**Kick-off: recumbent tricycle**

Dealers are asking for a pedal tricycle for adults who no longer trust a two-wheeler, or who can't climb onto one. They will use it on paths and short town rides. We need a geared recumbent that the rider sits down on from the side, as on a chair. Plan for 1,500 a year.

**Rider and loads**
- Riders up to 136 kg. Allow 2.5 times that weight over potholes.
- A hard start puts 1,000 N on one pedal, and the seat takes the reaction.
- Riders lean on the handlebar to get up: 200 N down on each grip.

**Fit**
- Top of the seat 450 to 700 mm above the ground at every setting.
- The rider changes the seat-to-pedal distance by at least 200 mm, and the back angle, without tools.
- With the dealer's help, the seat-to-pedal distance covers at least 400 mm in all.

**Size**
- Storage bays are 2.3 m long and their gates 860 mm wide. It must fit at its longest setting.
- No more than 35 kg, so that two people can lift it into a van.

**Riding**
- Climb at 7.5 km/h or less at 60 pedal turns a minute, and cruise at 18 km/h or more at 80.
- Turn round in one sweep on a 6 m wide road.
- Two independent brakes. It must stand on a 1 in 12 ramp, hands off, while the rider gets on.

**Service and standards**
- Tyres, chain, cables, bearings and brake wear parts must be ordinary cycle-shop spares.
- The front wheel must stay in place if its fixings slacken (ISO 4210-2).
- It is ridden in rain and stored under cover.

We are a mid-sized cycle maker with tube, sheet and press work, machining, welding, coating and assembly. Our suppliers cover castings, forgings, mouldings, extrusions, composites, textiles, heat treatment and standard cycle parts.

The designer's answer:

**What the loads come to**

A 136 kg rider weighs about 1,335 N, or 3,340 N in a pothole. A 1,000 N push on a 170 mm crank gives 170 Nm. On a 32-tooth sprocket behind a 38-tooth chainring, 170 × 32/38 = 143 Nm reaches the rear axle.

**One wheel in front, two behind**

Two steered wheels in front would corner well, but they would stand beside the rider's shins, where someone sitting down sideways has to step. I put the pair behind and steer a single front wheel.

All three wheels take 20 in tyres on 406 mm rims, 484 mm across. The wheelbase is 1,550 mm at the usual setting and the rear track 670 mm.

**Driving one rear wheel**

On a 6 m road the outer rear wheel travels about 30% farther than the inner one, so a solid axle driving both would scrub. A differential cures that with more weight and a special spare part. Instead, one live axle is keyed to the right wheel, and the left wheel idles on it on its own bearings.

The axle is 15 mm across, to suit 6202 bearings. At 143 Nm its plain section sees 143,000/663 = 216 MPa in shear, equal to 374 MPa in tension. That is past the 355 MPa yield of the frame's S355 even before a keyway is cut, so the axle is quenched and tempered 42CrMo4.

Freewheel and brake rotor share a sleeve in the 158 mm gap between the two axle tubes. The chain runs 50 mm from the middle, in line with the chainring when it is on the 26-tooth sprocket.

**A square beam that the seat slides on**

The worst bending comes with the seat fully forward and the wheelbase longest. With the rider's whole weight on the seat mount, 1,335 × 557 × 1,040/1,597 = 484 Nm. A 50 mm square tube with 2 mm walls has a section modulus of about 5,700 mm³: 85 MPa at rest and 212 MPa in a pothole. A round tube of the same size would reach 348 MPa, and the seat could swivel on it. Square wins.

Two bent hoops of 28.6 × 2.5 mm tube carry the beam on the axle tubes. With the seat right back each rear wheel takes about 560 N, half through each hoop: 280 × 310/1,230 = 71 MPa, or 176 MPa in a pothole.

**Fitting short and long legs**

The seat mount is a U round the beam, squeezed by a cam lever, and slides 304 mm. That covers the rider's 200 mm but not the full 400 mm. So the head tube and cranks sit on a 45 mm square boom inside the beam, with an index screw in one of 15 holes at 24 mm steps.

The boom has 1 mm of play in the beam. Two jack screws from below and two from the left press it into one corner, so it can't rattle. Moving it means cutting the chain and its guide tubes to suit, which is a dealer's job.

The seat tips on a pivot above the mount. Two telescopic struts with pull-out pins hold its back, with seven holes 12 mm apart. They also take up the change in length as the seat slides.

**Carrying the rider's weight into the mount**

If the whole weight came down the seat's side rails, the 22 × 2.5 mm bow beneath would see 668 × 170/673 = 169 MPa, and 422 MPa in a pothole. That is over yield. Two bearers under the plywood seat board therefore take weight through short posts to the bow, 25 mm from its lugs.

**Steering over the knees**

A bar beside the seat would be in the way of sitting down, and would need a linkage. A long bar above the knees clamps straight to the fork's stem. The grip ends lie up to 660 mm behind the steerer, so 400 × 660/1,130 = 234 MPa in its 28.5 mm tube with a 24 mm bore. A brace joins the two risers, so that they share a pull on one grip. The steering axis leans back 20 degrees and gives about 35 mm of trail, which centres the wheel.

**How the families are made**

- Frame, fork, bar and seat frame are S355, sawn, bent, laser-cut and TIG-welded in jigs, then powder-coated. Bends keep to about two tube diameters or more. Bearing and headset seats are bored after welding.
- Hub flanges come to 6,000 rear and 3,000 front a year, enough for a die each that pierces and blanks in one stroke.
- Both cranks come from one aluminium forging with 7 degrees of draft, parted in the middle of the arm.
- The chain guard is injection moulded, and the rims are rolled from an extrusion.

**What we buy**

Bearings, headset, bottom bracket, pedals, freewheel, derailleur, twist shifter, chain, tyres, rim brake, disc caliper, brake levers and swaged fork blades are catalogue parts. The brake levers have a parking lock.

**Order of assembly**

1. Weld and coat the frames; lace and tyre the wheels.
2. Fit the axle bearings with their spacer tubes. Hold the loaded drive sleeve between the axle tubes and push the axle in from the right. Its second keyway runs out of the left end, so it passes over the sleeve's key.
3. Fit disc caliper, derailleur and rear wheels, then seat mount and boom, then headset, fork, stem and bar with its levers, shifter and grips.
4. Fit front wheel, rim brake, bottom bracket, cranks and pedals.
5. Fit chain tubes and chain, then the seat and struts, and last the cables.

**Check against the brief**

- 136 kg with potholes: the hand sums stay under 215 MPa in beam and hoops as drawn. A front end longer by 2,300 − 2,081 = 219 mm, all that the bays leave, would bring the beam to 1,335 × 557 × 1,259/1,816 = 516 Nm, or 226 MPa in a pothole. The complete frame is to be tested.
- 1,000 N pedal push: not shown yet. The axle's stress at its keyways has to be worked out, and the seat's is only estimated. Taken at the hips with the seat right back, I estimate 293 MPa in the seat lugs. Taken wholly high on the back, it would put about 391 MPa locally into a frame of 1.2 mm tube with 3 mm strut tabs, over yield. So the side rails, back bows and spines have 2 mm walls, which raise their section moduli at least 1.43 times, and the tabs are 4 mm thick. That leaves at most 391 × 3/4 = 293 MPa, no more than in the lugs. Both are to be tested, as is the binder's grip on the beam.
- 200 N on each grip: steerer 234 MPa as drawn, and 400 × 879/1,130 = 311 MPa if the bar grows by the whole 219 mm; slip of the bar in its clamp is to be tested at the final length.
- Seat height: met. It is 552 to 599 mm at the usual boom setting and about 620 mm with the boom fully in, which tips the frame nose up. The seat tilts with its back, by about 12 degrees at most, which moves its front edge 150 × sin 12° = 31 mm, still within 450 to 700 mm.
- Adjustment: met, 304 mm by the rider and over 600 mm in all, with the back angle set by the pull-out pins. With the boom fully in, a pedal meets the seat's nose in the last 35 mm of forward travel; a stop on the beam must prevent that, and isn't in the model yet.
- Size: met, 2,081 mm at the longest and 775 mm wide as drawn; the new front end may add no more than 219 mm.
- Mass: estimated at 31 kg as drawn; to be weighed.
- Speeds: met, 6.5 km/h at 60 turns and 21.3 km/h at 80.
- Turning: missed. It needs 33 degrees of steering and the cable housings allow 78, but a heel may then meet the front wheel. The head tube must sit farther ahead of the cranks, with a longer bar that still reaches the rider, and a stop must end the swing just past the angle that the longer wheelbase needs, so that the largest shoe clears the tyre. How far has to be worked out; it adds length and bending in the beam and steerer. The turn is then to be tested with a rider.
- Two brakes: met, a front rim brake and a rear disc. Holding on the ramp is to be tested.
- Spares: met for tyres, chain, cables and brake parts, though the cables to the rear must be tandem length and a new rotor means drawing the rear axle. The 6202 bearings at the rear and the 6000 in the front hub are standard sizes, but not every cycle shop stocks them.
- Wheel retention: hooked washers in the dropouts; to be tested to the standard.
- Rain: to be tested. The frame is coated, but the blackened screws will rust from wet rides, so they must give way to zinc-plated or stainless ones.
- Volume: these processes suit 1,500 a year, but the welding and machining hours have to be added up to show that we can keep pace. Cost is not worked out.
- Road clearance: open. The chain at the lower pulley runs only about 24 mm above the road in the lowest gear, where stones and kerbs can strike it. A shorter cage or a higher derailleur must be found before release.

Trade-offs I accept:
- Drive and rear brake act on the right wheel only.
- The derailleur's guide pulley hangs well below the small sprockets, so the top gears shift slowly.
- The two axle tubes must be bored in line after welding, and the caliper may need shims.

The model that follows still has the old front end, and it must not be released until that is changed and the chain's road clearance is put right. Can your dealers keep 6202 and 6000 bearings in stock, or must we look for sizes that every cycle shop has?

design.py (build123d, millimetres) builds the pieces and their assembly, and ends with product, the parts list, where each made piece names the folder of its shop programs. Part 1 of 3:

FILE: design.py
"""Delta recumbent tricycle, 7-speed. x forward from the rear axle, z up; the drive side is -y."""
from collections import namedtuple
from functools import cache
from math import acos, asin, atan2, cos, degrees, hypot, pi, radians, sin, tan

from build123d import *


INCH = 25.4
Tube = namedtuple("Tube", "d wall")
Bore = namedtuple("Bore", "at along d depth tap left", defaults=[None, False])  # tap: (diameter, pitch, depth); left: its hand
Turned = namedtuple("Turned", "outside inside grooves edge", defaults=[(), (), 0.4])  # steps of (d, from, to[, end d])
ON_FLOOR = (Align.CENTER, Align.CENTER, Align.MIN)
FROM_START = (Align.MIN, Align.CENTER, Align.CENTER)
PITCH = {4: 0.7, 5: 0.8, 6: 1, 8: 1.25, 10: 1.5, 14: 2}  # ISO coarse threads


def polar(r, angle):
    return Vector(r * cos(radians(angle)), r * sin(radians(angle)))


def side(x, y, z, turn=0):
    """A place whose XY plane is the side view, with its z toward the drive side."""
    return Location((x, y, z), (90, 0, turn))


def across(x, y, z):
    """A place whose z points away from the middle plane."""
    return Location((x, y, z), (-90 if y > 0 else 90, 0, 0))


def aim(at, z_dir, x_dir=None):
    return Plane(origin=at, x_dir=x_dir, z_dir=z_dir).location


# Wheels: ISO 5775 40-406, 36 spokes laced three-cross
WHEEL_R, WHEELBASE, TRACK = 242, 1550, 670
TYRE_W, TYRE_WALL, SIPES = 38, 2.5, 45
RIM_IN, RIM_BED, BEAD_R, RIM_OUT, RIM_HALF = 195, 2, 203, 209, 12
RIM_SECTION = [(RIM_IN, 5), (RIM_IN + 3, RIM_HALF), (RIM_OUT, RIM_HALF), (RIM_OUT, 10), (BEAD_R, 10), (BEAD_R, 8.5), (199, 8), (RIM_IN + RIM_BED, 4.5)]  # single wall, butt-welded
TAPE_R, TAPE_T, TAPE_W = 200.6, 0.8, 16.4
SPOKES, CROSS, SPOKE_D, ELBOW_R, SPOKE_HEAD, SPOKE_PAST = 36, 3, 2, 2, (4, 1.5), 2
ELBOW_PLAY, SPOKE_KNEE = 0.3, 12  # the elbow hugs the flange, and an outer spoke turns toward the rim at the flange's edge
SPOKE_THREAD, SPOKE_PITCH = 11, 0.45  # hard-drawn 14 gauge wire, 56 threads an inch
NIPPLE_HOLE, VALVE_HOLE, NIPPLE_HEAD, NIPPLE_L = 4.8, 8.5, 6.5, 12
FLANGE_T, SPOKE_HOLE = 2.5, 2.6
Flange = namedtuple("Flange", "d circle bore inner")  # outside, spoke circle, seat, inner face from the rim's middle
REAR_FLANGE, FRONT_FLANGE = Flange(85, 74, 40, 22.5), Flange(59, 48, 31, 29)
FLANGE_HOLES = (3, 54, 5.5)  # count, circle, diameter

# Rear axle
AXLE_D, AXLE_HALF, AXLE_THREAD, AXLE_NECK = 15, 387.5, 14, 367.5  # one live axle drives the right wheel, and the left one idles on it
B6202, B6000 = (15, 35, 11, 21.4), (10, 26, 8, 15.1)  # ISO 15 bearings (bore, outside, width, inner ring)
HUB_HALF, SPACER_L, SEAT_FIT = 28, 3, 0.01  # bearing seats are M7
HOUSING_D, HOUSING_IN = 38, 79
SEATS = (0.1, SEAT_FIT), (1, -SEAT_FIT)  # extra depth and interference: the right bearings are pressed in and locate the axle, the left ones float in H7 seats
HOUSING_L = TRACK / 2 - HUB_HALF - SPACER_L - HOUSING_IN
KEY = (50, 5)  # DIN 6885 A 5 x 5
KEY_DEPTH, KEY_TOP = 3, 9.8
WHEEL_SEAT, WAIST_D, SLEEVE_KEY = 40, 28, -20  # the drive sleeve: freewheel shoulder, waist and key
PLATE_Y = HOUSING_IN + 2
ROTOR_D, ROTOR_T, ROTOR_Y, ROTOR_CIRCLE = 160, 1.8, PLATE_Y - 15.3, 44  # ISO six-bolt rotor mount, 15.3 inside the IS caliper mount

# Frame
BEAM_W, BOOM_W, BOX_WALL, BOX_R = 50, 45, 2, 4
BOOM_PLAY = (BEAM_W - BOOM_W) / 2 - BOX_WALL  # screws from below and from the left jam the boom into a corner of the beam, where it runs in the middle plane
BEAM = Location((0, BOOM_PLAY, 349), (0, -9, 0))
BOOM = BEAM * Pos(0, -BOOM_PLAY, BOOM_PLAY)
BEAM_FROM, BEAM_TO, BOOM_FROM, BOOM_TO = -100, 864, 665, 1396
LOCK_AT, LOCK_Y, LOCK_T, LOCK_PLATE, BOSS_AT, GUIDE_AT = 741, 15.5, 8, (24, 47), 604, 1294
SIDE_AT, SIDE_PLATE, SIDE_PITCH, BEAM_GUIDES = 786, (40, 47), 20, (180, 670)
INDEX_AT, BOOM_STEP, BOOM_HOLES = SIDE_AT - SIDE_PITCH / 2, 24, range(-2, 13)  # a screw in one of 15 holes sets the wheelbase, 1266 to 1597
HOOP, HOOP_NOTCH, HOOP_FLAT, HOOP_R = Tube(28.6, 2.5), 28.75, 122, 60
REAR_SEAT, FRONT_SEAT = (BEAM_FROM, -BOOM_PLAY, 8), (62, -BOOM_PLAY, BEAM_W / 2)  # where the hoops lie in the beam
REAR_FOOT, FRONT_FOOT = 285, 240
AXLE = Vector(0, 0, WHEEL_R)
REAR_TOP, FRONT_TOP = ((BEAM * Pos(p)).position - AXLE for p in (REAR_SEAT, FRONT_SEAT))
PLATE_T, HANGER_T, PLATE_ARM, PLATE_RING = 5, 8, 16, 28
HANGER_EYE, HANGER_R, B_STOP, B_STOP_R = (-8, -29), 8.5, 240, 12.5  # standard derailleur hanger: M10 x 1 at 30 from the axle, 13 outside the top sprocket, with a tooth for the B-screw
CALIPER_EYES = [polar(39.9, 33), polar(78.1, 68)]  # IS disc mount, 51 mm apart
TAB_T, TAB_W, TAB_L = 4, 20, 35
BB_AT, SHELL_D, SHELL_W, BB_THREAD = (1178, 0, -BOOM_W / 2), 40, 68, (34.8, INCH / 24, 18)  # BSA 1.37 in x 24, left-handed on the drive side

# Steering: 1 1/8 in threadless, EC34 cups, 30 mm crown seat
HEAD_TILT, HEAD_D, HEAD_L, HEAD_BELOW, CUP_SEAT, STACK, HEADSET_FIT = 11, 40, 145, 42, 33.95, 10, 0.08
HEAD = BOOM * Location((BOOM_TO, 0, 0), (0, -HEAD_TILT, 0)) * Pos(0, 0, -HEAD_BELOW)
GUSSET_L, GUSSET_H, GUSSET_T = 88, 44, 5
STEERER_D, STEERER_BORE, STEERER_BASE, CROWN_SEAT, CROWN_AT = 28.5, 24, 34, 30.05, -30
FRONT_AXLE = Vector(WHEELBASE, 0, WHEEL_R)
CROWN = (HEAD * Pos(0, 0, CROWN_AT)).position
FORK, FORK_L = aim(CROWN, CROWN - FRONT_AXLE, (CROWN - FRONT_AXLE).rotate(Axis.Y, 90)), (CROWN - FRONT_AXLE).length
LEG, LEG_R, LEG_KNEE, LEG_L, BLADE_TIP, DROPOUT_L = Tube(28, 2), 50, (44, -31), 105, 17, 24
DROPOUT_T, FRONT_SPACING, FRONT_AXLE_D, FRONT_HUB_HALF = 5, 100, 10, 35
HOOK_AT, HOOK_HOLE, HOOK_T = 15, 5, 1.5  # hooked washers keep the wheel in the fork if its nuts slacken (ISO 4210-2)
POST_Y, POST_R, POST_BASE, POST_L, PEG_R, SPRING_L = 41, 176, 26, 16, 9, 4  # linear-pull brake posts: 8 mm with M6, and three holes at 9 for the spring's peg
COLLAR, COLLAR_AT, COLLAR_LEDGE, COLLAR_L, SLIT, CAP_ROOM = Tube(36, 3.7), 209, 42, 58, 3, 31  # it grips 40 of the steerer
STEM, STEM_AT, STEM_ANGLE, STEM_L = Tube(32, 1.5), 243, 45, 100
EAR_D, EAR_L, EAR_HOLE = 13, 11.5, (19.5, 18)
CLAMP_L, CLAMP_W, CLAMP_H, CLAMP_GAP, CLAMP_R, CLAMP_SCREWS = 48, 36, 17, 1, 7, (35, 22)
STEM_END = HEAD * Location((0, 0, STEM_AT), (0, -STEM_ANGLE, 0)) * Pos(0, 0, STEM_L)
BAR = Pos(STEM_END.position)
CROSS_TUBE, CROSS_L, RISER = Tube(INCH, 2), 112, Tube(22.2, 2.5)  # the cross tube is knurled under the clamp
RISER_POINTS, RISER_RADII = [(0, 36, 0), (-200, 39, 206), (-407, 42, 380), (-535, 297, 347)], [1200, 60]
BRACE, BRACE_AT, BRACE_NOTCH = Tube(19, 1.5), 0.7, 22.25  # a brace between the risers shares a load on one grip
BOTTLE_AT, BOTTLE_PITCH, RIVNUT_D = 140, 64, 7  # bottle cage: two M5 at 64 mm
GRIP, LONG_GRIP, SHORT_GRIP, TWIST_L, SHIFTER_L = Tube(31, 4.75), 130, 65, 55, 26
SPOOL_R, TWIST = 14, 70  # the shifter winds in 17 mm of cable over its seven gears

# Seat, about its pivot
MOUNT_AT, MOUNT_L, MOUNT_T, MOUNT_LEG, MOUNT_EAR_R, BINDER_Z = 434, 52, 2, 43, 9, -34
CHEEK_T = 6  # cheeks carry the binder's pull past the beam's edge
MOUNT_W = BEAM_W + 0.6  # it slides on the coated beam until the binder draws its legs in
MOUNT_HALF = MOUNT_W / 2 + MOUNT_T + CHEEK_T
PIVOT_D, PIVOT_HALF, BINDER_HOLE, CAM_R, CAM_THROW, CAM_REACH = 16, 27.5, 6.6, 9, 1, 14
HOLD_D, HOLD_HALF, HOLD_WAIST = 16, 24, (10, -16, 16)  # a spacer on the binder's rod catches under the beam when the seat lifts the mount; the cables pass below its waist
LUG_Y = PIVOT_HALF + 0.5  # the seat's welded lugs go over the pivot tube with play
MOUNT = BEAM * Pos(MOUNT_AT, 0, 0)
SEAT = Pos((MOUNT * Pos(0, -BOOM_PLAY, BEAM_W / 2 + MOUNT_T + PIVOT_D / 2)).position)
RAIL, RAIL_Y, RAIL_R, RAIL_Z, NOSE_X = Tube(25, 2), 202.5, 70, 83, 148
TIP, KNEE, HEEL = Vector(-356, 0, 535), Vector(-213, 0, 248), Vector(-153, 0, RAIL_Z)
BOW, BOW_DROP, BOW_FLAT, BOW_R = Tube(19, 2), 72, 130, 45
BOWS = [aim(a + (b - a).normalized() * run, (b - a).rotate(Axis.Y, -90), b - a) for a, b, run in ((TIP, KNEE, 112), (KNEE, HEEL, 50))]
UPPER_BOW, LOWER_BOW = ((p * Pos(0, 0, -BOW_DROP)).position for p in BOWS)
SPINE, SPINE_Y, SPINE_BOTTLE = Tube(16, 2), 98, 85
CRADLE, CRADLE_X, CRADLE_DROP, CRADLE_FLAT = Tube(22, 2.5), -15, 58, 172
BEARER, BEARER_Y, BEARER_FROM = Tube(19, 1.2), 55, -98  # two bearers under the board take the rider's weight through posts to the base bow, beside its lugs
LUG_T, LUG_W = 4, 20
BOARD_FROM, BOARD_T, BOARD_SCREWS, BOARD_HOLE, PAD_T, PAD_EDGE, CLOTH = -104, 9, (-70, 55), 4.5, 21, 12, 1
SEAT_HALF, BOARD_Z = RAIL_Y + RAIL.d / 2 + CLOTH, RAIL_Z + RAIL.d / 2
BEARER_Z = BOARD_Z - BEARER.d / 2
COVER_TOP, MESH_FOOT, MESH_SAG, MESH_BACK, SEAM_Z = 152, 140, 12, RAIL.d / 2, 102
FLAP, POCKET, HEM = 55, 40, 22  # the cover wraps behind both rails, over their ends and under the base
STRAP_W, STRAP_LAP, STRAP_TAIL, STRAPS = 25, 40, 40, (90, 165, 245, 355)  # box-stitched on the flaps and drawn tight through buckles
BUCKLE_BAR, BUCKLE_PITCH, STRAP_FOLD = 3, 16, 184
BACK_FOOT = HEEL + (KNEE - HEEL) * (MESH_FOOT - RAIL_Z) / (KNEE.Z - RAIL_Z)
BACK = aim(BACK_FOOT, TIP - BACK_FOOT, (TIP - BACK_FOOT).rotate(Axis.Y, 90))
UPPER_STRUT, UPPER_L, LOWER_STRUT, STRUT_Y, STRUT_END = Tube(15.9, 1.5), 150, Tube(12.7, 1.2), 80, 9
STRUT_HOLE, STRUT_PITCH, STRUT_HOLES, STRUT_FIRST, STRUT_SET = 5.2, 12, 7, 24, 2
STRUT_EYE = UPPER_BOW + Vector(-9, 0, -25)
STRUT_TOP, STRUT_FOOT = SEAT.position + STRUT_EYE, AXLE + FRONT_TOP + Vector(0, 0, TAB_L)
PIN_BELOW = STRUT_FIRST + STRUT_SET * STRUT_PITCH
LOWER_SPAN = (STRUT_TOP - STRUT_FOOT).length - PIN_BELOW

# Drive: 1/2 x 3/32 in chain, JIS square taper spindle 127 mm, pedals 9/16 in x 20, freewheel 1.375 in x 24
LINK, ROLLER_D, CHAIN_Y, CHAIN_IN, CHAIN_OUT, TOOTH_T = 12.7, 7.75, -50, 1.2, 3.6, 2
RING_TEETH, COGS, COG_PITCH, PULLEY_TEETH = 38, (13, 15, 17, 19, 22, 26, 32), 5, 11
TOOTH_TIP, TOOTH_RELIEF = 3.2, 0.6  # above the pitch circle the chainring's teeth taper on both faces (ISO 606 side relief), so that a skewed chain slides on
GEAR = 5  # the chain lies on the 26, which is in line with the chainring, so that it pulls clear of seat mount and bracket on the 32 too
FREEWHEEL_THREAD, PEDAL_THREAD = (34.92, INCH / 24), (14.29, INCH / 20)
BB = (BOOM * Pos(BB_AT)).position
CRANK_L, CRANK_ANGLE, CRANK_Y, CRANK_LIFT, CRANK_T, CRANK_DRAFT = 170, -60.5, 51, 9, 16, 7
SQUARE, TAPER, TAPER_FROM, SPINDLE_HALF, CRANK_FLOOR = 12.65, 2, 45, 63.5, 14
PULLER_THREAD = (22, 1, 9)  # ISO 6695 crank extractor thread
SPIGOT_D, SPIGOT_L, LIP, DRIVE_R = 26, 3.5, (28, 1.2), 46  # the chainring is staked on the crank and driven by one screw
GUARD_D, GUARD_T, GUARD_LIFT, GUARD_SCREW_R, ARMS, ARM_W, WINDOW_R = 170, 2.5, 5, 58, 5, 17, 64
MECH, SLANT, SWING_L, SWING_Y, CAGE_GAP = Location((-15, -91, 181), (0, 22, 0)), 40, 52, 6, 5.5  # the parallelogram slants, to follow the sprockets
DERAILLEUR = MECH * Rot(-SLANT, 0, 0)
TOP_SWING, SWING, LOW_SWING = (degrees(asin(COG_PITCH * (k - 2) / SWING_L / cos(radians(SLANT)))) for k in (0, GEAR, len(COGS) - 1))  # the links in top, this and bottom gear
KNUCKLE = DERAILLEUR * Pos(polar(SWING_L, SWING))
GUIDE, TENSION = (KNUCKLE * Pos(22, 0, 0)).position, Vector(37, 0, 53)  # where a chain of 240 links holds the cage
CHAIN_TUBE, UPPER_RUN, LOWER_RUN = Tube(16, 1.5), (125, 919), (861, 150)
CHAIN_KINKS = [(95, 291, 10, 100), (945, 490, 19, 100), (882, 371, 196, 100), (620, 280, 201, 3000)]  # the sag of a slack chain: x, z, heading, radius
WIRE_D, WIRE_R, WIRE_EYE, CLIP_EAR, CLIP_X, CLIP_ALONG, CLIP_SPACER = 2.5, 3.75, 190, 15, 667, 0.25, 8
BOSS_D, BOSS_L, SWIVEL_D, SWIVEL_L, WIRE_AXIS = 16, 5.5, 7.8, 3.5, -31  # the bracket swivels and rocks, so that its tubes follow a taut chain from gear to gear
CALIPER_R, CALIPER_ANGLE, RAMP, RAMP_ARM, CABLE_STOP = 72, 42, 12, 34, Vector(110, 42)  # pads and ball ramp
PAD_GAP, FIXED_GAP = 0.2, 0.1  # the moving pad bends the rotor onto the fixed one
CALIPER_BACK = ROTOR_Y + ROTOR_T / 2 - PLATE_Y
BRAKE_GAP, BRAKE_SWING, FRONT_PULL, REAR_PULL, LEVER_PIVOT = 1, 1.95, 14, 7, (4, 24)  # the pads touch at these pulls, and a lever meets its grip at 31 degrees


def cut(bores):
    for b in bores:
        with Locations(aim(b.at, b.along)):
            Cylinder(b.d / 2, b.depth, align=ON_FLOOR, mode=Mode.SUBTRACT)
            if b.tap:
                Cylinder(b.tap[0] / 2, b.tap[2], align=ON_FLOOR, mode=Mode.SUBTRACT)


def through(centre, along, d, depth):
    """A cross hole, or the notch of a hole saw, about its middle."""
    along = Vector(along).normalized()
    return Bore(Vector(centre) - along * depth / 2, along, d, depth)


def tapped(at, along, size, depth, thread=None):
    return Bore(at, along, round(size - PITCH[size], 1), depth, (size, PITCH[size], thread or depth))


def contour(steps, edge=0):
    """The (radius, z) corners of a row of steps, with both ends chamfered."""
    points = [p for d, a, b, *end in steps for p in ((d / 2, a), ((end or [d])[0] / 2, b))]
    points = [p for p, q in zip(points, points[1:] + [None]) if p != q]
    for k, near, way in ((0, 1, 1), (-1, -2, -1)):
        r, z = points[k]
        if edge and r == points[near][0]:
            points[k:k + 1 or None] = [(r - edge, z), (r, z + way * edge)][::way]
    return points


def bearing_seats(bearing, start, end, room=0, fit=SEAT_FIT):
    d, w = bearing[1], bearing[2] + room
    return [(d - fit, start, start + w), (d - 3, start + w, end - w), (d - fit, end - w, end)]


def turned(shape, bores=()):
    with BuildPart() as part:
        with BuildSketch(Plane.XZ):
            for steps, edge, mode in ((shape.outside, shape.edge, Mode.ADD), (shape.inside, 0, Mode.SUBTRACT)):
                if steps:
                    points = contour(steps, edge)
                    Polygon((0, points[0][1]), *points, (0, points[-1][1]), mode=mode)
            for d, a, b in shape.grooves:
                Polygon((d / 2, a), (d, a), (d, b), (d / 2, b), mode=Mode.SUBTRACT)
        revolve(axis=Axis.Z)
        cut(bores)
    return part.part


def sawn(tube, length, bores=(), start=0):
    with BuildPart() as part:
        with BuildSketch(Plane.XY.offset(start)):
            Circle(tube.d / 2)
            Circle(tube.d / 2 - tube.wall, mode=Mode.SUBTRACT)
        extrude(amount=length - start)
        cut(bores)
    return part.part


def route(points, radius):
    with BuildLine() as line:
        FilletPolyline(*points, radius=radius)
    return line.wire()


def bent(tube, path, bores=()):
    with BuildPart() as part:
        with BuildSketch(Plane(path @ 0, z_dir=path % 0)):
            Circle(tube.d / 2)
            if tube.wall:
                Circle(tube.d / 2 - tube.wall, mode=Mode.SUBTRACT)
        sweep(path=path)
        cut(bores)
    return part.part


def bow(flat, foot, drop, radius):
    """A shallow U across the trike, whose feet lie at z = 0."""
    return route([(0, -foot, 0), (0, -flat, drop), (0, flat, drop), (0, foot, 0)], radius)


def box_tube(width, start, end, bores=(), mitre=0):
    with BuildPart() as part:
        with BuildSketch(Plane.YZ.offset(start)):
            RectangleRounded(width, width, BOX_R)
            RectangleRounded(width - 2 * BOX_WALL, width - 2 * BOX_WALL, BOX_R - BOX_WALL, mode=Mode.SUBTRACT)
        extrude(amount=end - start + width)
        split(bisect_by=Plane((end, 0, 0), z_dir=(cos(radians(mitre)), 0, sin(radians(mitre)))), keep=Keep.BOTTOM)
        cut(bores)
    return part.part


def lug(length, width, thickness, hole, tube):
    """An eye on a stalk along x, which saddles a tube at the origin."""
    with BuildPart() as part:
        with BuildSketch():
            with Locations((length, 0)):
                Rectangle(length, width, align=(Align.MAX, Align.CENTER))
                Circle(width / 2)
                Circle(hole / 2, mode=Mode.SUBTRACT)
            Circle(tube / 2, mode=Mode.SUBTRACT)
            Rectangle(tube * 0.7, 2 * width, mode=Mode.SUBTRACT)
        extrude(amount=thickness / 2, both=True)
    return part.part


# ---- Frame and boom: TIG-welded tube

LOCK_POINTS = [(0, -LOCK_Y), (0, LOCK_Y)]  # the screws bear on the boom close to its corners; they are set to 5 N m and locked by their nuts
SIDE_POINTS = [(SIDE_PITCH / 2, -LOCK_Y), (SIDE_PITCH / 2, LOCK_Y), (-SIDE_PITCH / 2, 0)]
LOCK, SIDE_LOCK = BEAM * Location((LOCK_AT, -BOOM_PLAY, -BEAM_W / 2), (180, 0, 0)), BEAM * across(SIDE_AT, BEAM_W / 2, BOOM_PLAY)
BEAM_BORES = [through(p, (0, 1, 0), HOOP_NOTCH, BEAM_W + 4) for p in (REAR_SEAT, FRONT_SEAT)]
BEAM_BORES += [Bore((LOCK_AT, y - BOOM_PLAY, -BEAM_W / 2), (0, 0, 1), 9, 6) for _, y in LOCK_POINTS] + [Bore((BOSS_AT, -BEAM_W / 2, 0), (0, 1, 0), 5.5, 5)]
BEAM_BORES += [Bore((SIDE_AT + x, BEAM_W / 2, BOOM_PLAY + z), (0, -1, 0), 9, 6) for x, z in SIDE_POINTS]
BOOM_BORES = [through(BB_AT, (0, 1, 0), SHELL_D, BOOM_W + 4), through((BOOM_TO, 0, 0), Vector(0, 0, 1).rotate(Axis.Y, -HEAD_TILT), HEAD_D, 64)]
BOOM_BORES += [Bore((INDEX_AT + k * BOOM_STEP, BOOM_W / 2, 0), (0, -1, 0), 8.5, 6) for k in BOOM_HOLES]
LOCK_BORES, SIDE_BORES = ([tapped((*p, LOCK_T), (0, 0, -1), 8, LOCK_T + 6, LOCK_T + 3) for p in points] for points in (LOCK_POINTS, SIDE_POINTS))
REAR_HOOP, FRONT_HOOP = (bow(HOOP_FLAT, foot, top.length, HOOP_R) for foot, top in ((REAR_FOOT, REAR_TOP), (FRONT_FOOT, FRONT_TOP)))
REAR_NOTCHES, FRONT_NOTCHES = ([Bore((0, s * (foot + 15), 0), (0, -s, 0), HOUSING_D, 65) for s in (-1, 1)] for foot in (REAR_FOOT, FRONT_FOOT))
RIGHT_HOUSING, LEFT_HOUSING = (Turned([(HOUSING_D, 0, HOUSING_L)], bearing_seats(B6202, 0, HOUSING_L, *seat)) for seat in SEATS)
HANGER_BORES = [Bore((*HANGER_EYE, HANGER_T), (0, 0, -1), 9, HANGER_T + 6, (10, 1, HANGER_T + 3))]
BOSS_TOP = BOSS_L + SWIVEL_L
WIRE_BOSS, WIRE_BOSS_BORES = Turned([(BOSS_D, 0, BOSS_L), (SWIVEL_D, BOSS_L, BOSS_TOP)], edge=0.2), [tapped((0, 0, BOSS_TOP), (0, 0, -1), 5, BOSS_TOP + 4, BOSS_TOP + 2)]

HEAD_TUBE = Turned([(HEAD_D, 0, HEAD_L)], [(CUP_SEAT, 0, 12), (32, 12, HEAD_L - 12), (CUP_SEAT, HEAD_L - 12, HEAD_L)])
SHELL = Turned([(SHELL_D, -SHELL_W / 2, SHELL_W / 2)], [(33.75, -SHELL_W / 2, SHELL_W / 2)])
SHELL_BORES = [Bore((0, 0, s * SHELL_W / 2), (0, 0, -s), 33.75, 24, BB_THREAD, left=s > 0) for s in (-1, 1)]
CABLE_GUIDE, CABLE_GUIDE_L = Tube(13, 1), 12


def make_beam():
    return box_tube(BEAM_W, BEAM_FROM, BEAM_TO, BEAM_BORES)


def make_rear_hoop():
    return bent(HOOP, REAR_HOOP, REAR_NOTCHES)

def make_front_hoop():
    return bent(HOOP, FRONT_HOOP, FRONT_NOTCHES)


def make_right_axle_tube():
    return turned(RIGHT_HOUSING)


def make_left_axle_tube():
    return turned(LEFT_HOUSING)


def vee_plate(thickness, eye, eye_r, holes=()):
    """Ties the inner end of an axle tube to both hoops, and carries one more eye."""
    with BuildPart() as part:
        with BuildSketch():
            Circle(PLATE_RING)
            for top in (REAR_TOP, FRONT_TOP):
                Rectangle(top.length - 5, PLATE_ARM, degrees(atan2(top.Z, top.X)), align=(Align.MIN, Align.CENTER))
            with Locations(eye / 2):
                SlotCenterToCenter(eye.length, 2 * eye_r, degrees(atan2(eye.Y, eye.X)))
            with Locations((REAR_TOP.X, REAR_TOP.Z), (FRONT_TOP.X, FRONT_TOP.Z)):
                Circle(HOOP.d / 2, mode=Mode.SUBTRACT)
            Circle(HOUSING_D / 2 + 0.1, mode=Mode.SUBTRACT)
            for at in holes:
                with Locations(at):
                    Circle(3.3, mode=Mode.SUBTRACT)
        extrude(amount=thickness)
    return part.part


def make_hanger_plate(bores=HANGER_BORES):
    with BuildPart() as part:
        add(vee_plate(HANGER_T, Vector(HANGER_EYE), HANGER_R))
        with BuildSketch():
            with Locations(HANGER_EYE):
                Polygon((0, 0), polar(B_STOP_R, B_STOP), polar(B_STOP_R, B_STOP + 20), polar(HANGER_R - 0.5, B_STOP + 70))
        extrude(amount=HANGER_T)
        cut(bores)
    return part.part


def make_caliper_plate():
    return vee_plate(PLATE_T, CALIPER_EYES[0], 10, CALIPER_EYES)


def make_frame_tab():
    return lug(TAB_L, TAB_W, TAB_T, STRUT_HOLE, HOOP.d)


def screw_plate(size, bores=()):
    with BuildPart() as part:
        with BuildSketch():
            RectangleRounded(*size, 4)
        extrude(amount=LOCK_T)
        cut(bores)
    return part.part


def make_lock_plate():
    return screw_plate(LOCK_PLATE, LOCK_BORES)


def make_side_plate():
    return screw_plate(SIDE_PLATE, SIDE_BORES)


def make_wire_boss():
    return turned(WIRE_BOSS, WIRE_BOSS_BORES)


def make_boom():
    return box_tube(BOOM_W, BOOM_FROM, BOOM_TO, BOOM_BORES, HEAD_TILT)


def make_head_tube():
    return turned(HEAD_TUBE)


def make_crank_shell():
    return turned(SHELL, SHELL_BORES)


def make_gusset():
    up = polar(1, 90 + HEAD_TILT)
    with BuildPart() as part:
        with BuildSketch():
            with BuildLine():
                foot, top = Vector(-GUSSET_L, 4), up * GUSSET_H - Vector(4, 0)
                Polyline(foot, (-GUSSET_L, 0), (0, 0), up * GUSSET_H, top)
                RadiusArc(top, foot, 95)
            make_face()
        extrude(amount=GUSSET_T / 2, both=True)
    return part.part


def make_cable_guide():
    return sawn(CABLE_GUIDE, CABLE_GUIDE_L)


# ---- Fork, stem and handlebar

STEERER_TOP, STAR_SEAT, STAR_DEPTH = COLLAR_AT + COLLAR_LEDGE - 2, 25, 22  # the star nut's seat lies wholly inside the stem's grip
STEERER = Turned([(STEERER_BASE, -62, -STACK), (CROWN_SEAT, -STACK, -2), (STEERER_D, -2, STEERER_TOP)],
                 [(STEERER_BORE, -62, STEERER_TOP - STAR_DEPTH), (STAR_SEAT, STEERER_TOP - STAR_DEPTH, STEERER_TOP)])
STEER_AXIS = (FORK.inverse() * HEAD * Pos(0, 0, CROWN_AT + 1)).position
BLADE_END = Vector(0, (FRONT_SPACING + DROPOUT_T) / 2, DROPOUT_L - FORK_L)
LEG_DOWN = (BLADE_END - Vector(0, *LEG_KNEE)).normalized()
LEG_END = Vector(0, *LEG_KNEE) + LEG_DOWN * LEG_L
BLADE_L = (BLADE_END - LEG_END).length
LEG_PATHS = {s: route([(0, 0, 0), (0, s * LEG_KNEE[0], LEG_KNEE[1]), (0, s * LEG_END.Y, LEG_END.Z)], LEG_R) for s in (-1, 1)}
LEG_NOTCH = [through(STEER_AXIS * -10, STEER_AXIS, STEERER_BASE, 64)]
LEG_TAPER = Turned([(LEG.d, 0, BLADE_L, BLADE_TIP)], [(LEG.d - 2 * LEG.wall, 0, BLADE_L, 12)], edge=0)
POST_Z = POST_R - FORK_L
POST_OFF = LEG_END.Y + LEG_DOWN.Y / LEG_DOWN.Z * (POST_Z - LEG_END.Z) - POST_Y
POST = Turned([(14, 4, POST_BASE - 2.5), (24, POST_BASE - 2.5, POST_BASE), (8, POST_BASE, POST_BASE + POST_L)])
POST_BORES = [through((0, POST_OFF, 0), (1, 0, 0), LEG.d, 20), tapped((0, 0, POST_BASE + POST_L), (0, 0, -1), 6, 14, 12)]
POST_BORES += [Bore(polar(PEG_R, a) + (0, 0, POST_BASE), (0, 0, -1), 2.2, 4) for a in (-115, -90, -65)]
COLLAR_BORES = [through((EAR_HOLE[0], 0, EAR_HOLE[1]), (0, 1, 0), 6.2, 26)]
EAR = Turned([(EAR_D, SLIT / 2, SLIT / 2 + EAR_L)], [(6.2, SLIT / 2, SLIT / 2 + EAR_L)])
EAR_NOTCH = [through((-EAR_HOLE[0], 0, 0), (0, 1, 0), COLLAR.d, 18)]
STEM_TUBE_L, STEM_SPACER, SPACER_H = STEM_L - CLAMP_H, Tube(COLLAR.d, 3.5), COLLAR_AT - HEAD_L - STACK
COLLAR_AXIS = Vector(0, 0, 1).rotate(Axis.Y, STEM_ANGLE)
STEM_NOTCH = [through(COLLAR_AXIS * 13, COLLAR_AXIS, COLLAR.d, 66)]
CLAMP_POINTS = [(x * CLAMP_SCREWS[0] / 2, y * CLAMP_SCREWS[1] / 2) for x in (-1, 1) for y in (-1, 1)]
CAP_SEAT = 9
CRADLE_BORES = [tapped((x, CLAMP_GAP, z), (0, 1, 0), 5, CLAMP_H + 4, CLAMP_H + 1) for x, z in CLAMP_POINTS]
CAP_SEATS, CAP_BORES = ([Bore((x, CLAMP_H, z), (0, -1, 0), d, depth) for x, z in CLAMP_POINTS] for d, depth in ((9.5, CLAMP_H - CAP_SEAT), (5.5, CLAMP_H + 1)))
TOP_CAP = Turned([(CAP_ROOM - 0.2, 0, 4)], [(6.6, 0, 4)])
CROSS_BAR = Turned([(CROSS_TUBE.d, -CROSS_L / 2, CROSS_L / 2)], [(CROSS_TUBE.d - 2 * CROSS_TUBE.wall, -CROSS_L / 2, CROSS_L / 2)])
RISER_PATHS = {s: route([(x, s * y, z) for x, y, z in RISER_POINTS], RISER_RADII) for s in (-1, 1)}
RISER_RUN = Vector(RISER_POINTS[2]) - Vector(RISER_POINTS[1])
BRACE_END = Vector(RISER_POINTS[1]) + RISER_RUN * BRACE_AT
BRACE_NOTCHES = [through((0, 0, s * BRACE_END.Y), (hypot(RISER_RUN.X, RISER_RUN.Z), 0, s * RISER_RUN.Y), BRACE_NOTCH, 24) for s in (-1, 1)]


def bottle_mounts(a, b, first, d):
    """Two places on the rear face of the tube that runs from a toward b."""
    way = (Vector(b) - Vector(a)).normalized()
    out = way.cross(Vector(0, 1, 0)).normalized()
    return [aim(Vector(a) + way * (first + k * BOTTLE_PITCH) + out * d / 2, out) for k in (0, 1)]


RISER_MOUNTS = {s: bottle_mounts(*[(x, s * y, z) for x, y, z in RISER_POINTS[:2]], BOTTLE_AT, RISER.d) for s in (-1, 1)}
RISER_BORES = {s: [through((0, s * RISER_POINTS[0][1], 0), (0, 1, 0), 25.5, 30), *(Bore(p.position, -Plane(p).z_dir, RIVNUT_D, 6) for p in RISER_MOUNTS[s])] for s in (-1, 1)}


def make_steerer():
    return turned(STEERER)


def fork_leg(s):
    """A unicrown blade as sold: one tube, swaged to its taper, bent and mitred."""
    with BuildPart() as part:
        add(bent(LEG, LEG_PATHS[s], LEG_NOTCH))
        with Locations(aim(LEG_PATHS[s] @ 1, LEG_PATHS[s] % 1)):
            add(turned(LEG_TAPER))
    return part.part


def make_dropout():
    with BuildPart() as part:
        with BuildSketch() as plan:
            Polygon((-13, -9), (13, -9), (13, 8), (9, DROPOUT_L), (-9, DROPOUT_L), (-13, 8))
            fillet(plan.vertices().filter_by_position(Axis.Y, -10, 10), 4)
            with Locations((0, DROPOUT_L)):
                Rectangle(10, 20)
            with Locations((0, -10)):
                SlotCenterToCenter(20, FRONT_AXLE_D + 0.3, 90, mode=Mode.SUBTRACT)
            with Locations((0, HOOK_AT)):
                Circle(HOOK_HOLE / 2, mode=Mode.SUBTRACT)
        extrude(amount=DROPOUT_T / 2, both=True)
    return part.part


def make_hook_washer():
    with BuildPart() as part:
        with BuildSketch():
            Circle(11)
            Rectangle(3.6, HOOK_AT + HOOK_T / 2, align=(Align.CENTER, Align.MIN))
            Circle(FRONT_AXLE_D / 2 + 0.2, mode=Mode.SUBTRACT)
        extrude(amount=HOOK_T)
        with Locations((0, HOOK_AT, 0)):
            Box(3.6, HOOK_T, DROPOUT_T - 1, align=(Align.CENTER, Align.CENTER, Align.MAX))
    return part.part


def make_brake_post():
    return turned(POST, POST_BORES)


def make_stem_spacer():
    return sawn(STEM_SPACER, SPACER_H)


def make_stem_collar():
    with BuildPart() as part:
        add(sawn(COLLAR, 2 * COLLAR_L))
        split(bisect_by=Plane((0, 0, COLLAR_L), z_dir=Vector(0, 0, 1).rotate(Axis.Y, 90 - STEM_ANGLE)), keep=Keep.BOTTOM)
        Box(COLLAR.d, SLIT, 4 * COLLAR_L, align=FROM_START, mode=Mode.SUBTRACT)
        cut([Bore((0, 0, COLLAR_LEDGE), (0, 0, 1), CAP_ROOM, COLLAR_L), *COLLAR_BORES])
    return part.part


def make_stem_ear():
    return turned(EAR, EAR_NOTCH)


def make_stem_tube():
    return sawn(STEM, STEM_TUBE_L, STEM_NOTCH)


def clamp_half(bores=()):
    with BuildPart() as part:
        with BuildSketch() as plan:
            with Locations((0, CLAMP_GAP)):
                Rectangle(CLAMP_L, CLAMP_H - CLAMP_GAP, align=(Align.CENTER, Align.MIN))
            fillet(plan.vertices().group_by(Axis.Y)[-1], CLAMP_R)
            Circle(CROSS_TUBE.d / 2, mode=Mode.SUBTRACT)
        extrude(amount=CLAMP_W / 2, both=True)
        cut(bores)
    return part.part


def make_bar_cradle():
    return clamp_half(CRADLE_BORES)


def make_bar_cap():
    return clamp_half(CAP_SEATS + CAP_BORES)


def make_top_cap():
    return turned(TOP_CAP)


def make_cross_tube():
    return turned(CROSS_BAR)


def make_right_riser():
    return bent(RISER, RISER_PATHS[-1], RISER_BORES[-1])


def make_left_riser():
    return bent(RISER, RISER_PATHS[1], RISER_BORES[1])


def make_bar_brace():
    return sawn(BRACE, BRACE_END.Y, BRACE_NOTCHES, -BRACE_END.Y)


def make_long_grip():
    return sawn(GRIP, LONG_GRIP)


def make_short_grip():
    return sawn(GRIP, SHORT_GRIP)


# ---- Seat

RAIL_POINTS = [TIP, KNEE, HEEL, Vector(NOSE_X, 0, RAIL_Z)]
RAIL_PATH = route([p + (0, -RAIL_Y, 0) for p in RAIL_POINTS] + [p + (0, RAIL_Y, 0) for p in RAIL_POINTS[::-1]], RAIL_R)
BOARD_POINTS = [(x, y) for x in BOARD_SCREWS for y in (-RAIL_Y, RAIL_Y)]
RAIL_BORES = [Bore((x, y, BOARD_Z), (0, 0, -1), 3.3, 5) for x, y in BOARD_POINTS]
BOW_PATH, CRADLE_PATH = bow(BOW_FLAT, RAIL_Y, -BOW_DROP, BOW_R), bow(CRADLE_FLAT, RAIL_Y, -CRADLE_DROP, BOW_R)
RAIL_NOTCHES = [through((0, y, 0), (1, 0, 0), RAIL.d, 26) for y in (-RAIL_Y, RAIL_Y)]
SPINE_L = (UPPER_BOW - LOWER_BOW).length
SPINE_MOUNTS = bottle_mounts((0, 0, 0), (0, 0, 1), SPINE_BOTTLE, SPINE.d)
SPINE_BORES = [through((0, 0, z), (0, 1, 0), BOW.d, 20) for z in (0, SPINE_L)] + [Bore(p.position, (1, 0, 0), RIVNUT_D, 6) for p in SPINE_MOUNTS]
CRADLE_LOW = Vector(CRADLE_X, 0, RAIL_Z - CRADLE_DROP)
BEARER_TO, BEARER_NOTCH = NOSE_X - 6, [through((0, RAIL_Z - BEARER_Z, NOSE_X), (1, 0, 0), RAIL.d, 24)]
SEAT_POST_L = BEARER_Z - CRADLE_LOW.Z
SEAT_POST_TOP, SEAT_POST_NOTCHES = SEAT_POST_L - 3, [through((0, 0, 0), (0, 1, 0), CRADLE.d, 24), through((0, 0, SEAT_POST_L), (1, 0, 0), BEARER.d, 24)]
STRAP_END, STRAP_TURN = RAIL_Y + RAIL.d / 2 - FLAP + STRAP_LAP, BUCKLE_PITCH / 2
PIVOT_TUBE = Turned([(PIVOT_D, -PIVOT_HALF, PIVOT_HALF)], [(8.2, -PIVOT_HALF, PIVOT_HALF)])
BINDER_SPACER = Turned([(HOLD_D, -HOLD_HALF, HOLD_HALF)], [(6.2, -HOLD_HALF, HOLD_HALF)], [HOLD_WAIST])
UPPER_BORES = [through((0, 0, z), (0, 1, 0), STRUT_HOLE, 20) for z in (0, *range(STRUT_FIRST, STRUT_FIRST + STRUT_HOLES * STRUT_PITCH, STRUT_PITCH))]
LOWER_BORES = [through((0, 0, z), (0, 1, 0), STRUT_HOLE, 17) for z in (0, LOWER_SPAN)]
CHEEK_BORES = [tapped((0, BINDER_Z, CHEEK_T), (0, 0, -1), 6, CHEEK_T + 5, CHEEK_T + 2)]


def make_seat_rail():
    return bent(RAIL, RAIL_PATH, RAIL_BORES)


def make_back_bow():
    return bent(BOW, BOW_PATH, RAIL_NOTCHES)


def make_base_bow():
    return bent(CRADLE, CRADLE_PATH, RAIL_NOTCHES)


def make_bearer():
    return sawn(BEARER, BEARER_TO, BEARER_NOTCH, BEARER_FROM)


def make_bearer_post():
    return sawn(BEARER, SEAT_POST_TOP, SEAT_POST_NOTCHES)


def make_spine():
    return sawn(SPINE, SPINE_L, SPINE_BORES)


def make_seat_lug():
    return lug(CRADLE_LOW.length, LUG_W, LUG_T, 8.2, CRADLE.d)


def make_seat_tab():
    return lug((STRUT_EYE - UPPER_BOW).length, 16, TAB_T, STRUT_HOLE, BOW.d)


def seat_plan(start, grow=0):
    with BuildSketch() as plan:
        with Locations((start, 0)):
            Rectangle(NOSE_X + SEAT_HALF - RAIL_Y + grow - start, 2 * (SEAT_HALF + grow), align=(Align.MIN, Align.CENTER))
        fillet(plan.vertices().group_by(Axis.X)[-1], RAIL_R + SEAT_HALF - RAIL_Y + grow)
    return plan.sketch


def make_seat_board():
    with BuildPart() as part:
        with BuildSketch():
            add(seat_plan(BOARD_FROM))
            with Locations(*BOARD_POINTS):
                Circle(BOARD_HOLE / 2, mode=Mode.SUBTRACT)
        extrude(amount=BOARD_T)
    return part.part


def make_seat_pad():
    with BuildPart() as part:
        extrude(seat_plan(BOARD_FROM), PAD_T)
        fillet(part.edges().group_by(Axis.Z)[-1], PAD_EDGE)
        with Locations(*BOARD_POINTS):
            Cylinder(5, 4, align=ON_FLOOR, mode=Mode.SUBTRACT)
    return part.part

def base_form(grow=0):
    """What the base cover is stretched over; it runs on past the cover's top edge and hem."""
    top, room, under = BOARD_Z + BOARD_T + PAD_T, SEAT_HALF - RAIL_Y, RAIL.d / 2
    heel, up = Vector(HEEL.X, HEEL.Z), Vector((KNEE - HEEL).X, (KNEE - HEEL).Z).normalized()
    ahead, rear = up.rotate(Axis.Z, -90), room + 2
    lip, foot = heel + up * 57 + ahead * room, heel - Vector((rear + under * up.X) / up.Y, under)
    with BuildPart() as part:
        with BuildSketch(Plane.XZ):
            with BuildLine():
                FilletPolyline(lip + up * 50, lip, (-75, top), (2 * NOSE_X, top), (2 * NOSE_X, foot.Y), foot, foot + up * 125,
                               radius=[0, 10, 200, 0, 0, RAIL_R + under, 0], close=True)
            make_face()
            if grow:
                offset(amount=grow, kind=Kind.INTERSECTION)
        extrude(amount=2 * SEAT_HALF, both=True)
        extrude(seat_plan(TIP.X, grow), KNEE.Z, mode=Mode.INTERSECT)
        tops = [f for f in part.faces() if f.normal_at().Z > 0.2 and f.normal_at().X > -0.1]
        edges = [e for f in tops for e in f.edges()]
        fillet([e for e in edges if edges.count(e) == 1 and (e.center().Y or e.center().X > 0) and abs(e.center().Y) + e.center().X * (e.center().X > 0) > 1], PAD_EDGE + grow)
        ridge = extrude(Pos(0, 0, SEAM_Z) * seat_plan(BOARD_FROM - grow, grow + 1.5), 5, taper=20)  # of the side seam
        mirror(ridge, about=Plane.XY.offset(SEAM_Z))
    return part.part


def hem_opening():
    """What the cover leaves open under the base, with a notch for each foot of the base bow."""
    with BuildSketch() as opening:
        add(seat_plan(BOARD_FROM, -HEM))
        with Locations((CRADLE_X, 0)):
            RectangleRounded(CRADLE.d + 8, 2 * (SEAT_HALF - 4), 4)
    return opening.sketch


def make_seat_cover():
    with BuildPart() as part:
        add(base_form(CLOTH))
        add(base_form(), mode=Mode.SUBTRACT)
        split(bisect_by=Plane.XY.offset(COVER_TOP), keep=Keep.BOTTOM)
        extrude(hem_opening(), RAIL_Z, mode=Mode.SUBTRACT)
    return part.part

def back_form(grow=0):
    """What the mesh is stretched over: both rails, with a sag between them."""
    knee, tip = ((BACK.inverse() * Pos(p)).position for p in (KNEE, TIP))
    r, half = RAIL.d / 2 + grow, RAIL_Y + RAIL.d / 2 + grow
    with BuildPart() as part:
        for z, x in ((-10, -10 * knee.X / knee.Z), (knee.Z, knee.X), (tip.Z + r, 0)):
            with BuildSketch(Plane.XY.offset(z)) as section:
                with BuildLine():
                    front, back = x + r + 1.6, -MESH_BACK - grow
                    Polyline((front, -half), (back, -half), (back, half), (front, half))
                    ThreePointArc((front, half), (front - MESH_SAG, 0), (front, -half))
                make_face()
                fillet(section.vertices().group_by(Axis.X)[-1], r)
                fillet(section.vertices().group_by(Axis.X)[0], r - 3)
        loft(ruled=True)
        fillet(part.edges().group_by(Axis.Z)[-1], 6 + grow)
    return part.part


def back_opening():
    """What the mesh leaves open between its flaps and below its pocket, with a notch for each foot of the back bows."""
    with BuildSketch(Plane.YZ.offset(1 - MESH_BACK)) as opening:
        with Locations((0, (TIP - BACK_FOOT).length - POCKET)):
            RectangleRounded(2 * (RAIL_Y + RAIL.d / 2 - FLAP), TIP.Z, 10, align=(Align.CENTER, Align.MAX))
        with Locations(*((0, (BACK.inverse() * p * Pos(0, 0, -MESH_BACK)).position.Z) for p in BOWS)):
            RectangleRounded(2 * (RAIL_Y + 2), BOW.d + 8, 4)
    return opening.sketch


def make_seat_mesh():
    with BuildPart() as part:
        add(back_form(CLOTH))
        add(back_form(), mode=Mode.SUBTRACT)
        split(bisect_by=Plane.XY)
        extrude(back_opening(), -MESH_BACK, mode=Mode.SUBTRACT)
    return part.part


def make_seat_strap():
    """Along x from its flap to a bar of the buckle, round that and back onto itself."""
    r = (BUCKLE_BAR + CLOTH) / 2
    with BuildPart() as part:
        with BuildSketch():
            with BuildLine():
                run = Line((STRAP_END, -r), (STRAP_TURN, -r))
                fold = JernArc(run @ 1, run % 1, r, -STRAP_FOLD)
                PolarLine(fold @ 1, STRAP_TAIL, direction=fold % 1)
            trace(line_width=CLOTH)
        extrude(amount=STRAP_W / 2, both=True)
    return part.part


def make_buckle():
    with BuildPart() as part:
        with BuildSketch():
            SlotOverall(BUCKLE_PITCH + 14, BUCKLE_BAR + 2 * CLOTH)
        extrude(amount=STRAP_W / 2 + 3.5, both=True)
        Box(2 * BUCKLE_PITCH, BUCKLE_PITCH, STRAP_W + 1, mode=Mode.SUBTRACT)
        with GridLocations(STRAP_TURN, 0, 3, 1):
            Cylinder(BUCKLE_BAR / 2, STRAP_W + 1)
    return part.part


def make_seat_mount():
    with BuildPart() as part:
        with BuildSketch(Plane.YZ):
            RectangleRounded(MOUNT_W + 2 * MOUNT_T, BEAM_W + 2 * MOUNT_T, BOX_R + MOUNT_T)
            Rectangle(MOUNT_W + 2 * MOUNT_T, MOUNT_LEG, align=(Align.CENTER, Align.MAX))
            RectangleRounded(MOUNT_W, BEAM_W, BOX_R, mode=Mode.SUBTRACT)
            Rectangle(MOUNT_W, MOUNT_LEG, align=(Align.CENTER, Align.MAX), mode=Mode.SUBTRACT)
        extrude(amount=MOUNT_L / 2, both=True)
        fillet(part.edges().filter_by(Axis.Y).group_by(Axis.Z)[0], MOUNT_EAR_R)
        cut([through((0, 0, BINDER_Z), (0, 1, 0), BINDER_HOLE, 2 * BEAM_W)])
    return part.part


def cheek(bores=()):
    with BuildPart() as part:
        with BuildSketch() as plan:
            with Locations((0, -MOUNT_LEG)):
                Rectangle(MOUNT_L, MOUNT_LEG + BEAM_W / 2 - BOX_R, align=(Align.CENTER, Align.MIN))
            fillet(plan.vertices().group_by(Axis.Y)[0], MOUNT_EAR_R)
        extrude(amount=CHEEK_T)
        cut(bores)
    return part.part


def make_right_cheek():
    return cheek(CHEEK_BORES)


def make_left_cheek():
    return cheek([Bore((0, BINDER_Z, 0), (0, 0, 1), BINDER_HOLE, CHEEK_T)])


def make_pivot_tube():
    return turned(PIVOT_TUBE)


def make_binder_spacer():
    return turned(BINDER_SPACER)


def make_upper_strut():
    return sawn(UPPER_STRUT, UPPER_L - STRUT_END, UPPER_BORES, -STRUT_END)


def make_lower_strut():
    return sawn(LOWER_STRUT, LOWER_SPAN + STRUT_END, LOWER_BORES, -STRUT_END)


def make_strut_pin():
    with BuildPart() as part:
        add(turned(Turned([(5, -21, 0), (9, 0, 6)])))
        with Locations((-9, 0, 3)):
            Torus(9, 0.8)
        with Locations((1.2, 0, -UPPER_STRUT.d - 1.4)):
            Sphere(1.4)
    return part.part


def make_binder_rod():
    """Cam binder M6, about the cam's pin; the rod runs along -z."""
    with BuildPart() as part:
        add(turned(Turned([(6, -CAM_REACH - 2 * MOUNT_HALF, -CAM_REACH), (16, -CAM_REACH, -CAM_R - CAM_THROW), (6, -CAM_R - CAM_THROW, 3)], edge=0)))
        Cylinder(3.5, 16, rotation=(0, 90, 0))
    return part.part


def make_binder_lever():
    with BuildPart() as part:
        with BuildSketch(Plane.YZ):
            with Locations((0, -CAM_THROW)):
                Circle(CAM_R)
            with Locations((30, 4)):
                SlotOverall(56, 6)
            Circle(3.55, mode=Mode.SUBTRACT)
        extrude(amount=8, both=True)
        Box(6.4, 24, 24, mode=Mode.SUBTRACT)
    return part.part


# ---- Wheels, with the axle along z

RIM_ANGLES = [-90 + (k + 0.5) * 360 / SPOKES for k in range(SPOKES)]
RIM_BORES = [Bore(polar(RIM_IN + 4, a), polar(-1, a), d, 8) for a, d in [(-90, VALVE_HOLE), *((a, NIPPLE_HOLE) for a in RIM_ANGLES)]]
RIM_OUTLINE = RIM_SECTION + [(r, -z) for r, z in RIM_SECTION[::-1]]
LACE = 720 * CROSS / SPOKES


def hub_steps(flange, half, seat):
    return [(seat, -half, -flange.inner), (flange.bore + 3, -flange.inner, flange.inner), (seat, flange.inner, half)]


FREE_HUB = Turned(hub_steps(REAR_FLANGE, HUB_HALF, REAR_FLANGE.bore + 0.05), bearing_seats(B6202, -HUB_HALF, HUB_HALF))
DRIVE_HUB = Turned(hub_steps(REAR_FLANGE, HUB_HALF, REAR_FLANGE.bore - 0.1) + [(35, HUB_HALF, HUB_HALF + SPACER_L)], [(AXLE_D + 0.03, -HUB_HALF, HUB_HALF + SPACER_L)], [(28, -16, 16)])
FRONT_HUB = Turned(hub_steps(FRONT_FLANGE, FRONT_HUB_HALF, FRONT_FLANGE.bore + 0.05), bearing_seats(B6000, -FRONT_HUB_HALF, FRONT_HUB_HALF))
SHOULDER, FRONT_END = FRONT_HUB_HALF - B6000[2], FRONT_SPACING / 2 + DROPOUT_T + HOOK_T + 13
FRONT_SPINDLE = Turned([(FRONT_AXLE_D, -FRONT_END, -SHOULDER), (13, -SHOULDER, SHOULDER), (FRONT_AXLE_D, SHOULDER, FRONT_END)], edge=0.8)
FRONT_SPACER = Turned([(15, 0, FRONT_SPACING / 2 - FRONT_HUB_HALF)], [(FRONT_AXLE_D + 0.2, 0, FRONT_SPACING / 2 - FRONT_HUB_HALF)])
REAR_AXLE = Turned([(AXLE_THREAD, -AXLE_HALF, -AXLE_NECK), (AXLE_D, -AXLE_NECK, AXLE_NECK), (AXLE_THREAD, AXLE_NECK, AXLE_HALF)],
                   grooves=[(11, -AXLE_NECK - 3, -AXLE_NECK), (11, AXLE_NECK, AXLE_NECK + 3)], edge=1.5)
# The sleeve's keyway runs out of the axle's idle end, so that the axle can be pushed in over the key
KEYWAYS = [(TRACK / 2 - KEY[0] / 2, TRACK / 2 + KEY[0] / 2), (-AXLE_HALF - KEY[1], SLEEVE_KEY + KEY[0] / 2)]
ROTOR_BACK, THREAD_END = 9 - ROTOR_Y, WHEEL_SEAT + 14
# Spacers fill every gap between the inner rings, so that the axle nuts clamp a solid stack
AXLE_SPACER, HUB_SLEEVE, SLEEVE_SPACER = (Turned([(21, 0, length)], [(AXLE_D + 0.25, 0, length)]) for length in (SPACER_L, 2 * (HUB_HALF - B6202[2]), HOUSING_IN - THREAD_END))
SPACER_TUBE = Turned([(19, 0, HOUSING_L - 2 * B6202[2])], [(16, 0, HOUSING_L - 2 * B6202[2])], edge=0.2)
PILOT_RING = (18.9, 30, 6)  # two on each spacer tube hold it in line until the axle is in
DRIVE_SLEEVE = Turned([(22, -HOUSING_IN, -ROTOR_Y - ROTOR_T), (32, -ROTOR_Y - ROTOR_T, -ROTOR_Y), (54, -ROTOR_Y, ROTOR_BACK), (42, ROTOR_BACK, WHEEL_SEAT),
                       (FREEWHEEL_THREAD[0], WHEEL_SEAT, THREAD_END)],  # it ends at the thread, and leaves the freewheel's bore open to the remover
                      [(AXLE_D + 0.03, -HOUSING_IN, THREAD_END)], [(WAIST_D, ROTOR_BACK, WHEEL_SEAT - 6), (33, WHEEL_SEAT, WHEEL_SEAT + 2)], 0.8)
ROTOR_POINTS = [polar(ROTOR_CIRCLE / 2, 60 * k) for k in range(6)]
SLEEVE_BORES = [tapped(p + (0, 0, -ROTOR_Y), (0, 0, 1), 5, 13, 11) for p in ROTOR_POINTS]
SLEEVE_BORES += [tapped((WAIST_D / 2, 0, SLEEVE_KEY), (-1, 0, 0), 5, 10, 8), through((0, 0, WHEEL_SEAT - 20), (0, 1, 0), 8, WAIST_D + 5)]  # for the key's screw, and for a bar that holds it on the bench


def make_rim():
    with BuildPart() as part:
        with BuildSketch(Plane.XZ):
            Polygon(*RIM_OUTLINE)
        revolve(axis=Axis.Z)
        cut(RIM_BORES)
    return part.part


def make_rim_tape():
    return turned(Turned([(2 * (TAPE_R + TAPE_T), -TAPE_W / 2, TAPE_W / 2)], [(2 * TAPE_R, -TAPE_W / 2, TAPE_W / 2)], edge=0), [through((0, -TAPE_R, 0), (0, 1, 0), VALVE_HOLE, 6)])


def make_tyre():
    r, middle = TYRE_W / 2, WHEEL_R - TYRE_W / 2
    with BuildPart() as part:
        with BuildSketch(Plane.XZ):
            for inset, mode in ((0, Mode.ADD), (TYRE_WALL, Mode.SUBTRACT)):
                bead, shoulder = RIM_SECTION[3][1] - inset, Vector(middle, 0) + polar(r - inset, 125)
                with BuildLine():
                    Polyline(shoulder, (RIM_OUT + inset / 2, bead), (BEAD_R, bead), (BEAD_R, -bead), (RIM_OUT + inset / 2, -bead), (shoulder.X, -shoulder.Y))
                    ThreePointArc(shoulder, (WHEEL_R - inset, 0), (shoulder.X, -shoulder.Y))
                make_face(mode=mode)
            with Locations(*(Vector(middle, 0) + polar(r, a) for a in (-15, 15))):
                Rectangle(2.4, 1.6, mode=Mode.SUBTRACT)
        revolve(axis=Axis.Z)
        with PolarLocations(middle, SIPES):
            with Locations(*(Rot(0, -40 * s, 0) * Location((r, 0, 0), (25 * s, 0, 0)) for s in (-1, 1))):
                Box(3, 2, 18, mode=Mode.SUBTRACT)
    return part.part


def make_inner_tube():
    r = TYRE_W / 2 - TYRE_WALL - 2
    middle = WHEEL_R - TYRE_WALL - r
    with BuildPart() as part:
        Torus(middle, r)
        with Locations(aim((0, r - middle - 2, 0), (0, 1, 0))):
            add(turned(Turned([(8, 0, 27), (7, 27, 33), (9.5, 33, 44)], edge=0)))  # car-type valve with its cap
        Torus(middle, r - 1, mode=Mode.SUBTRACT)
    return part.part
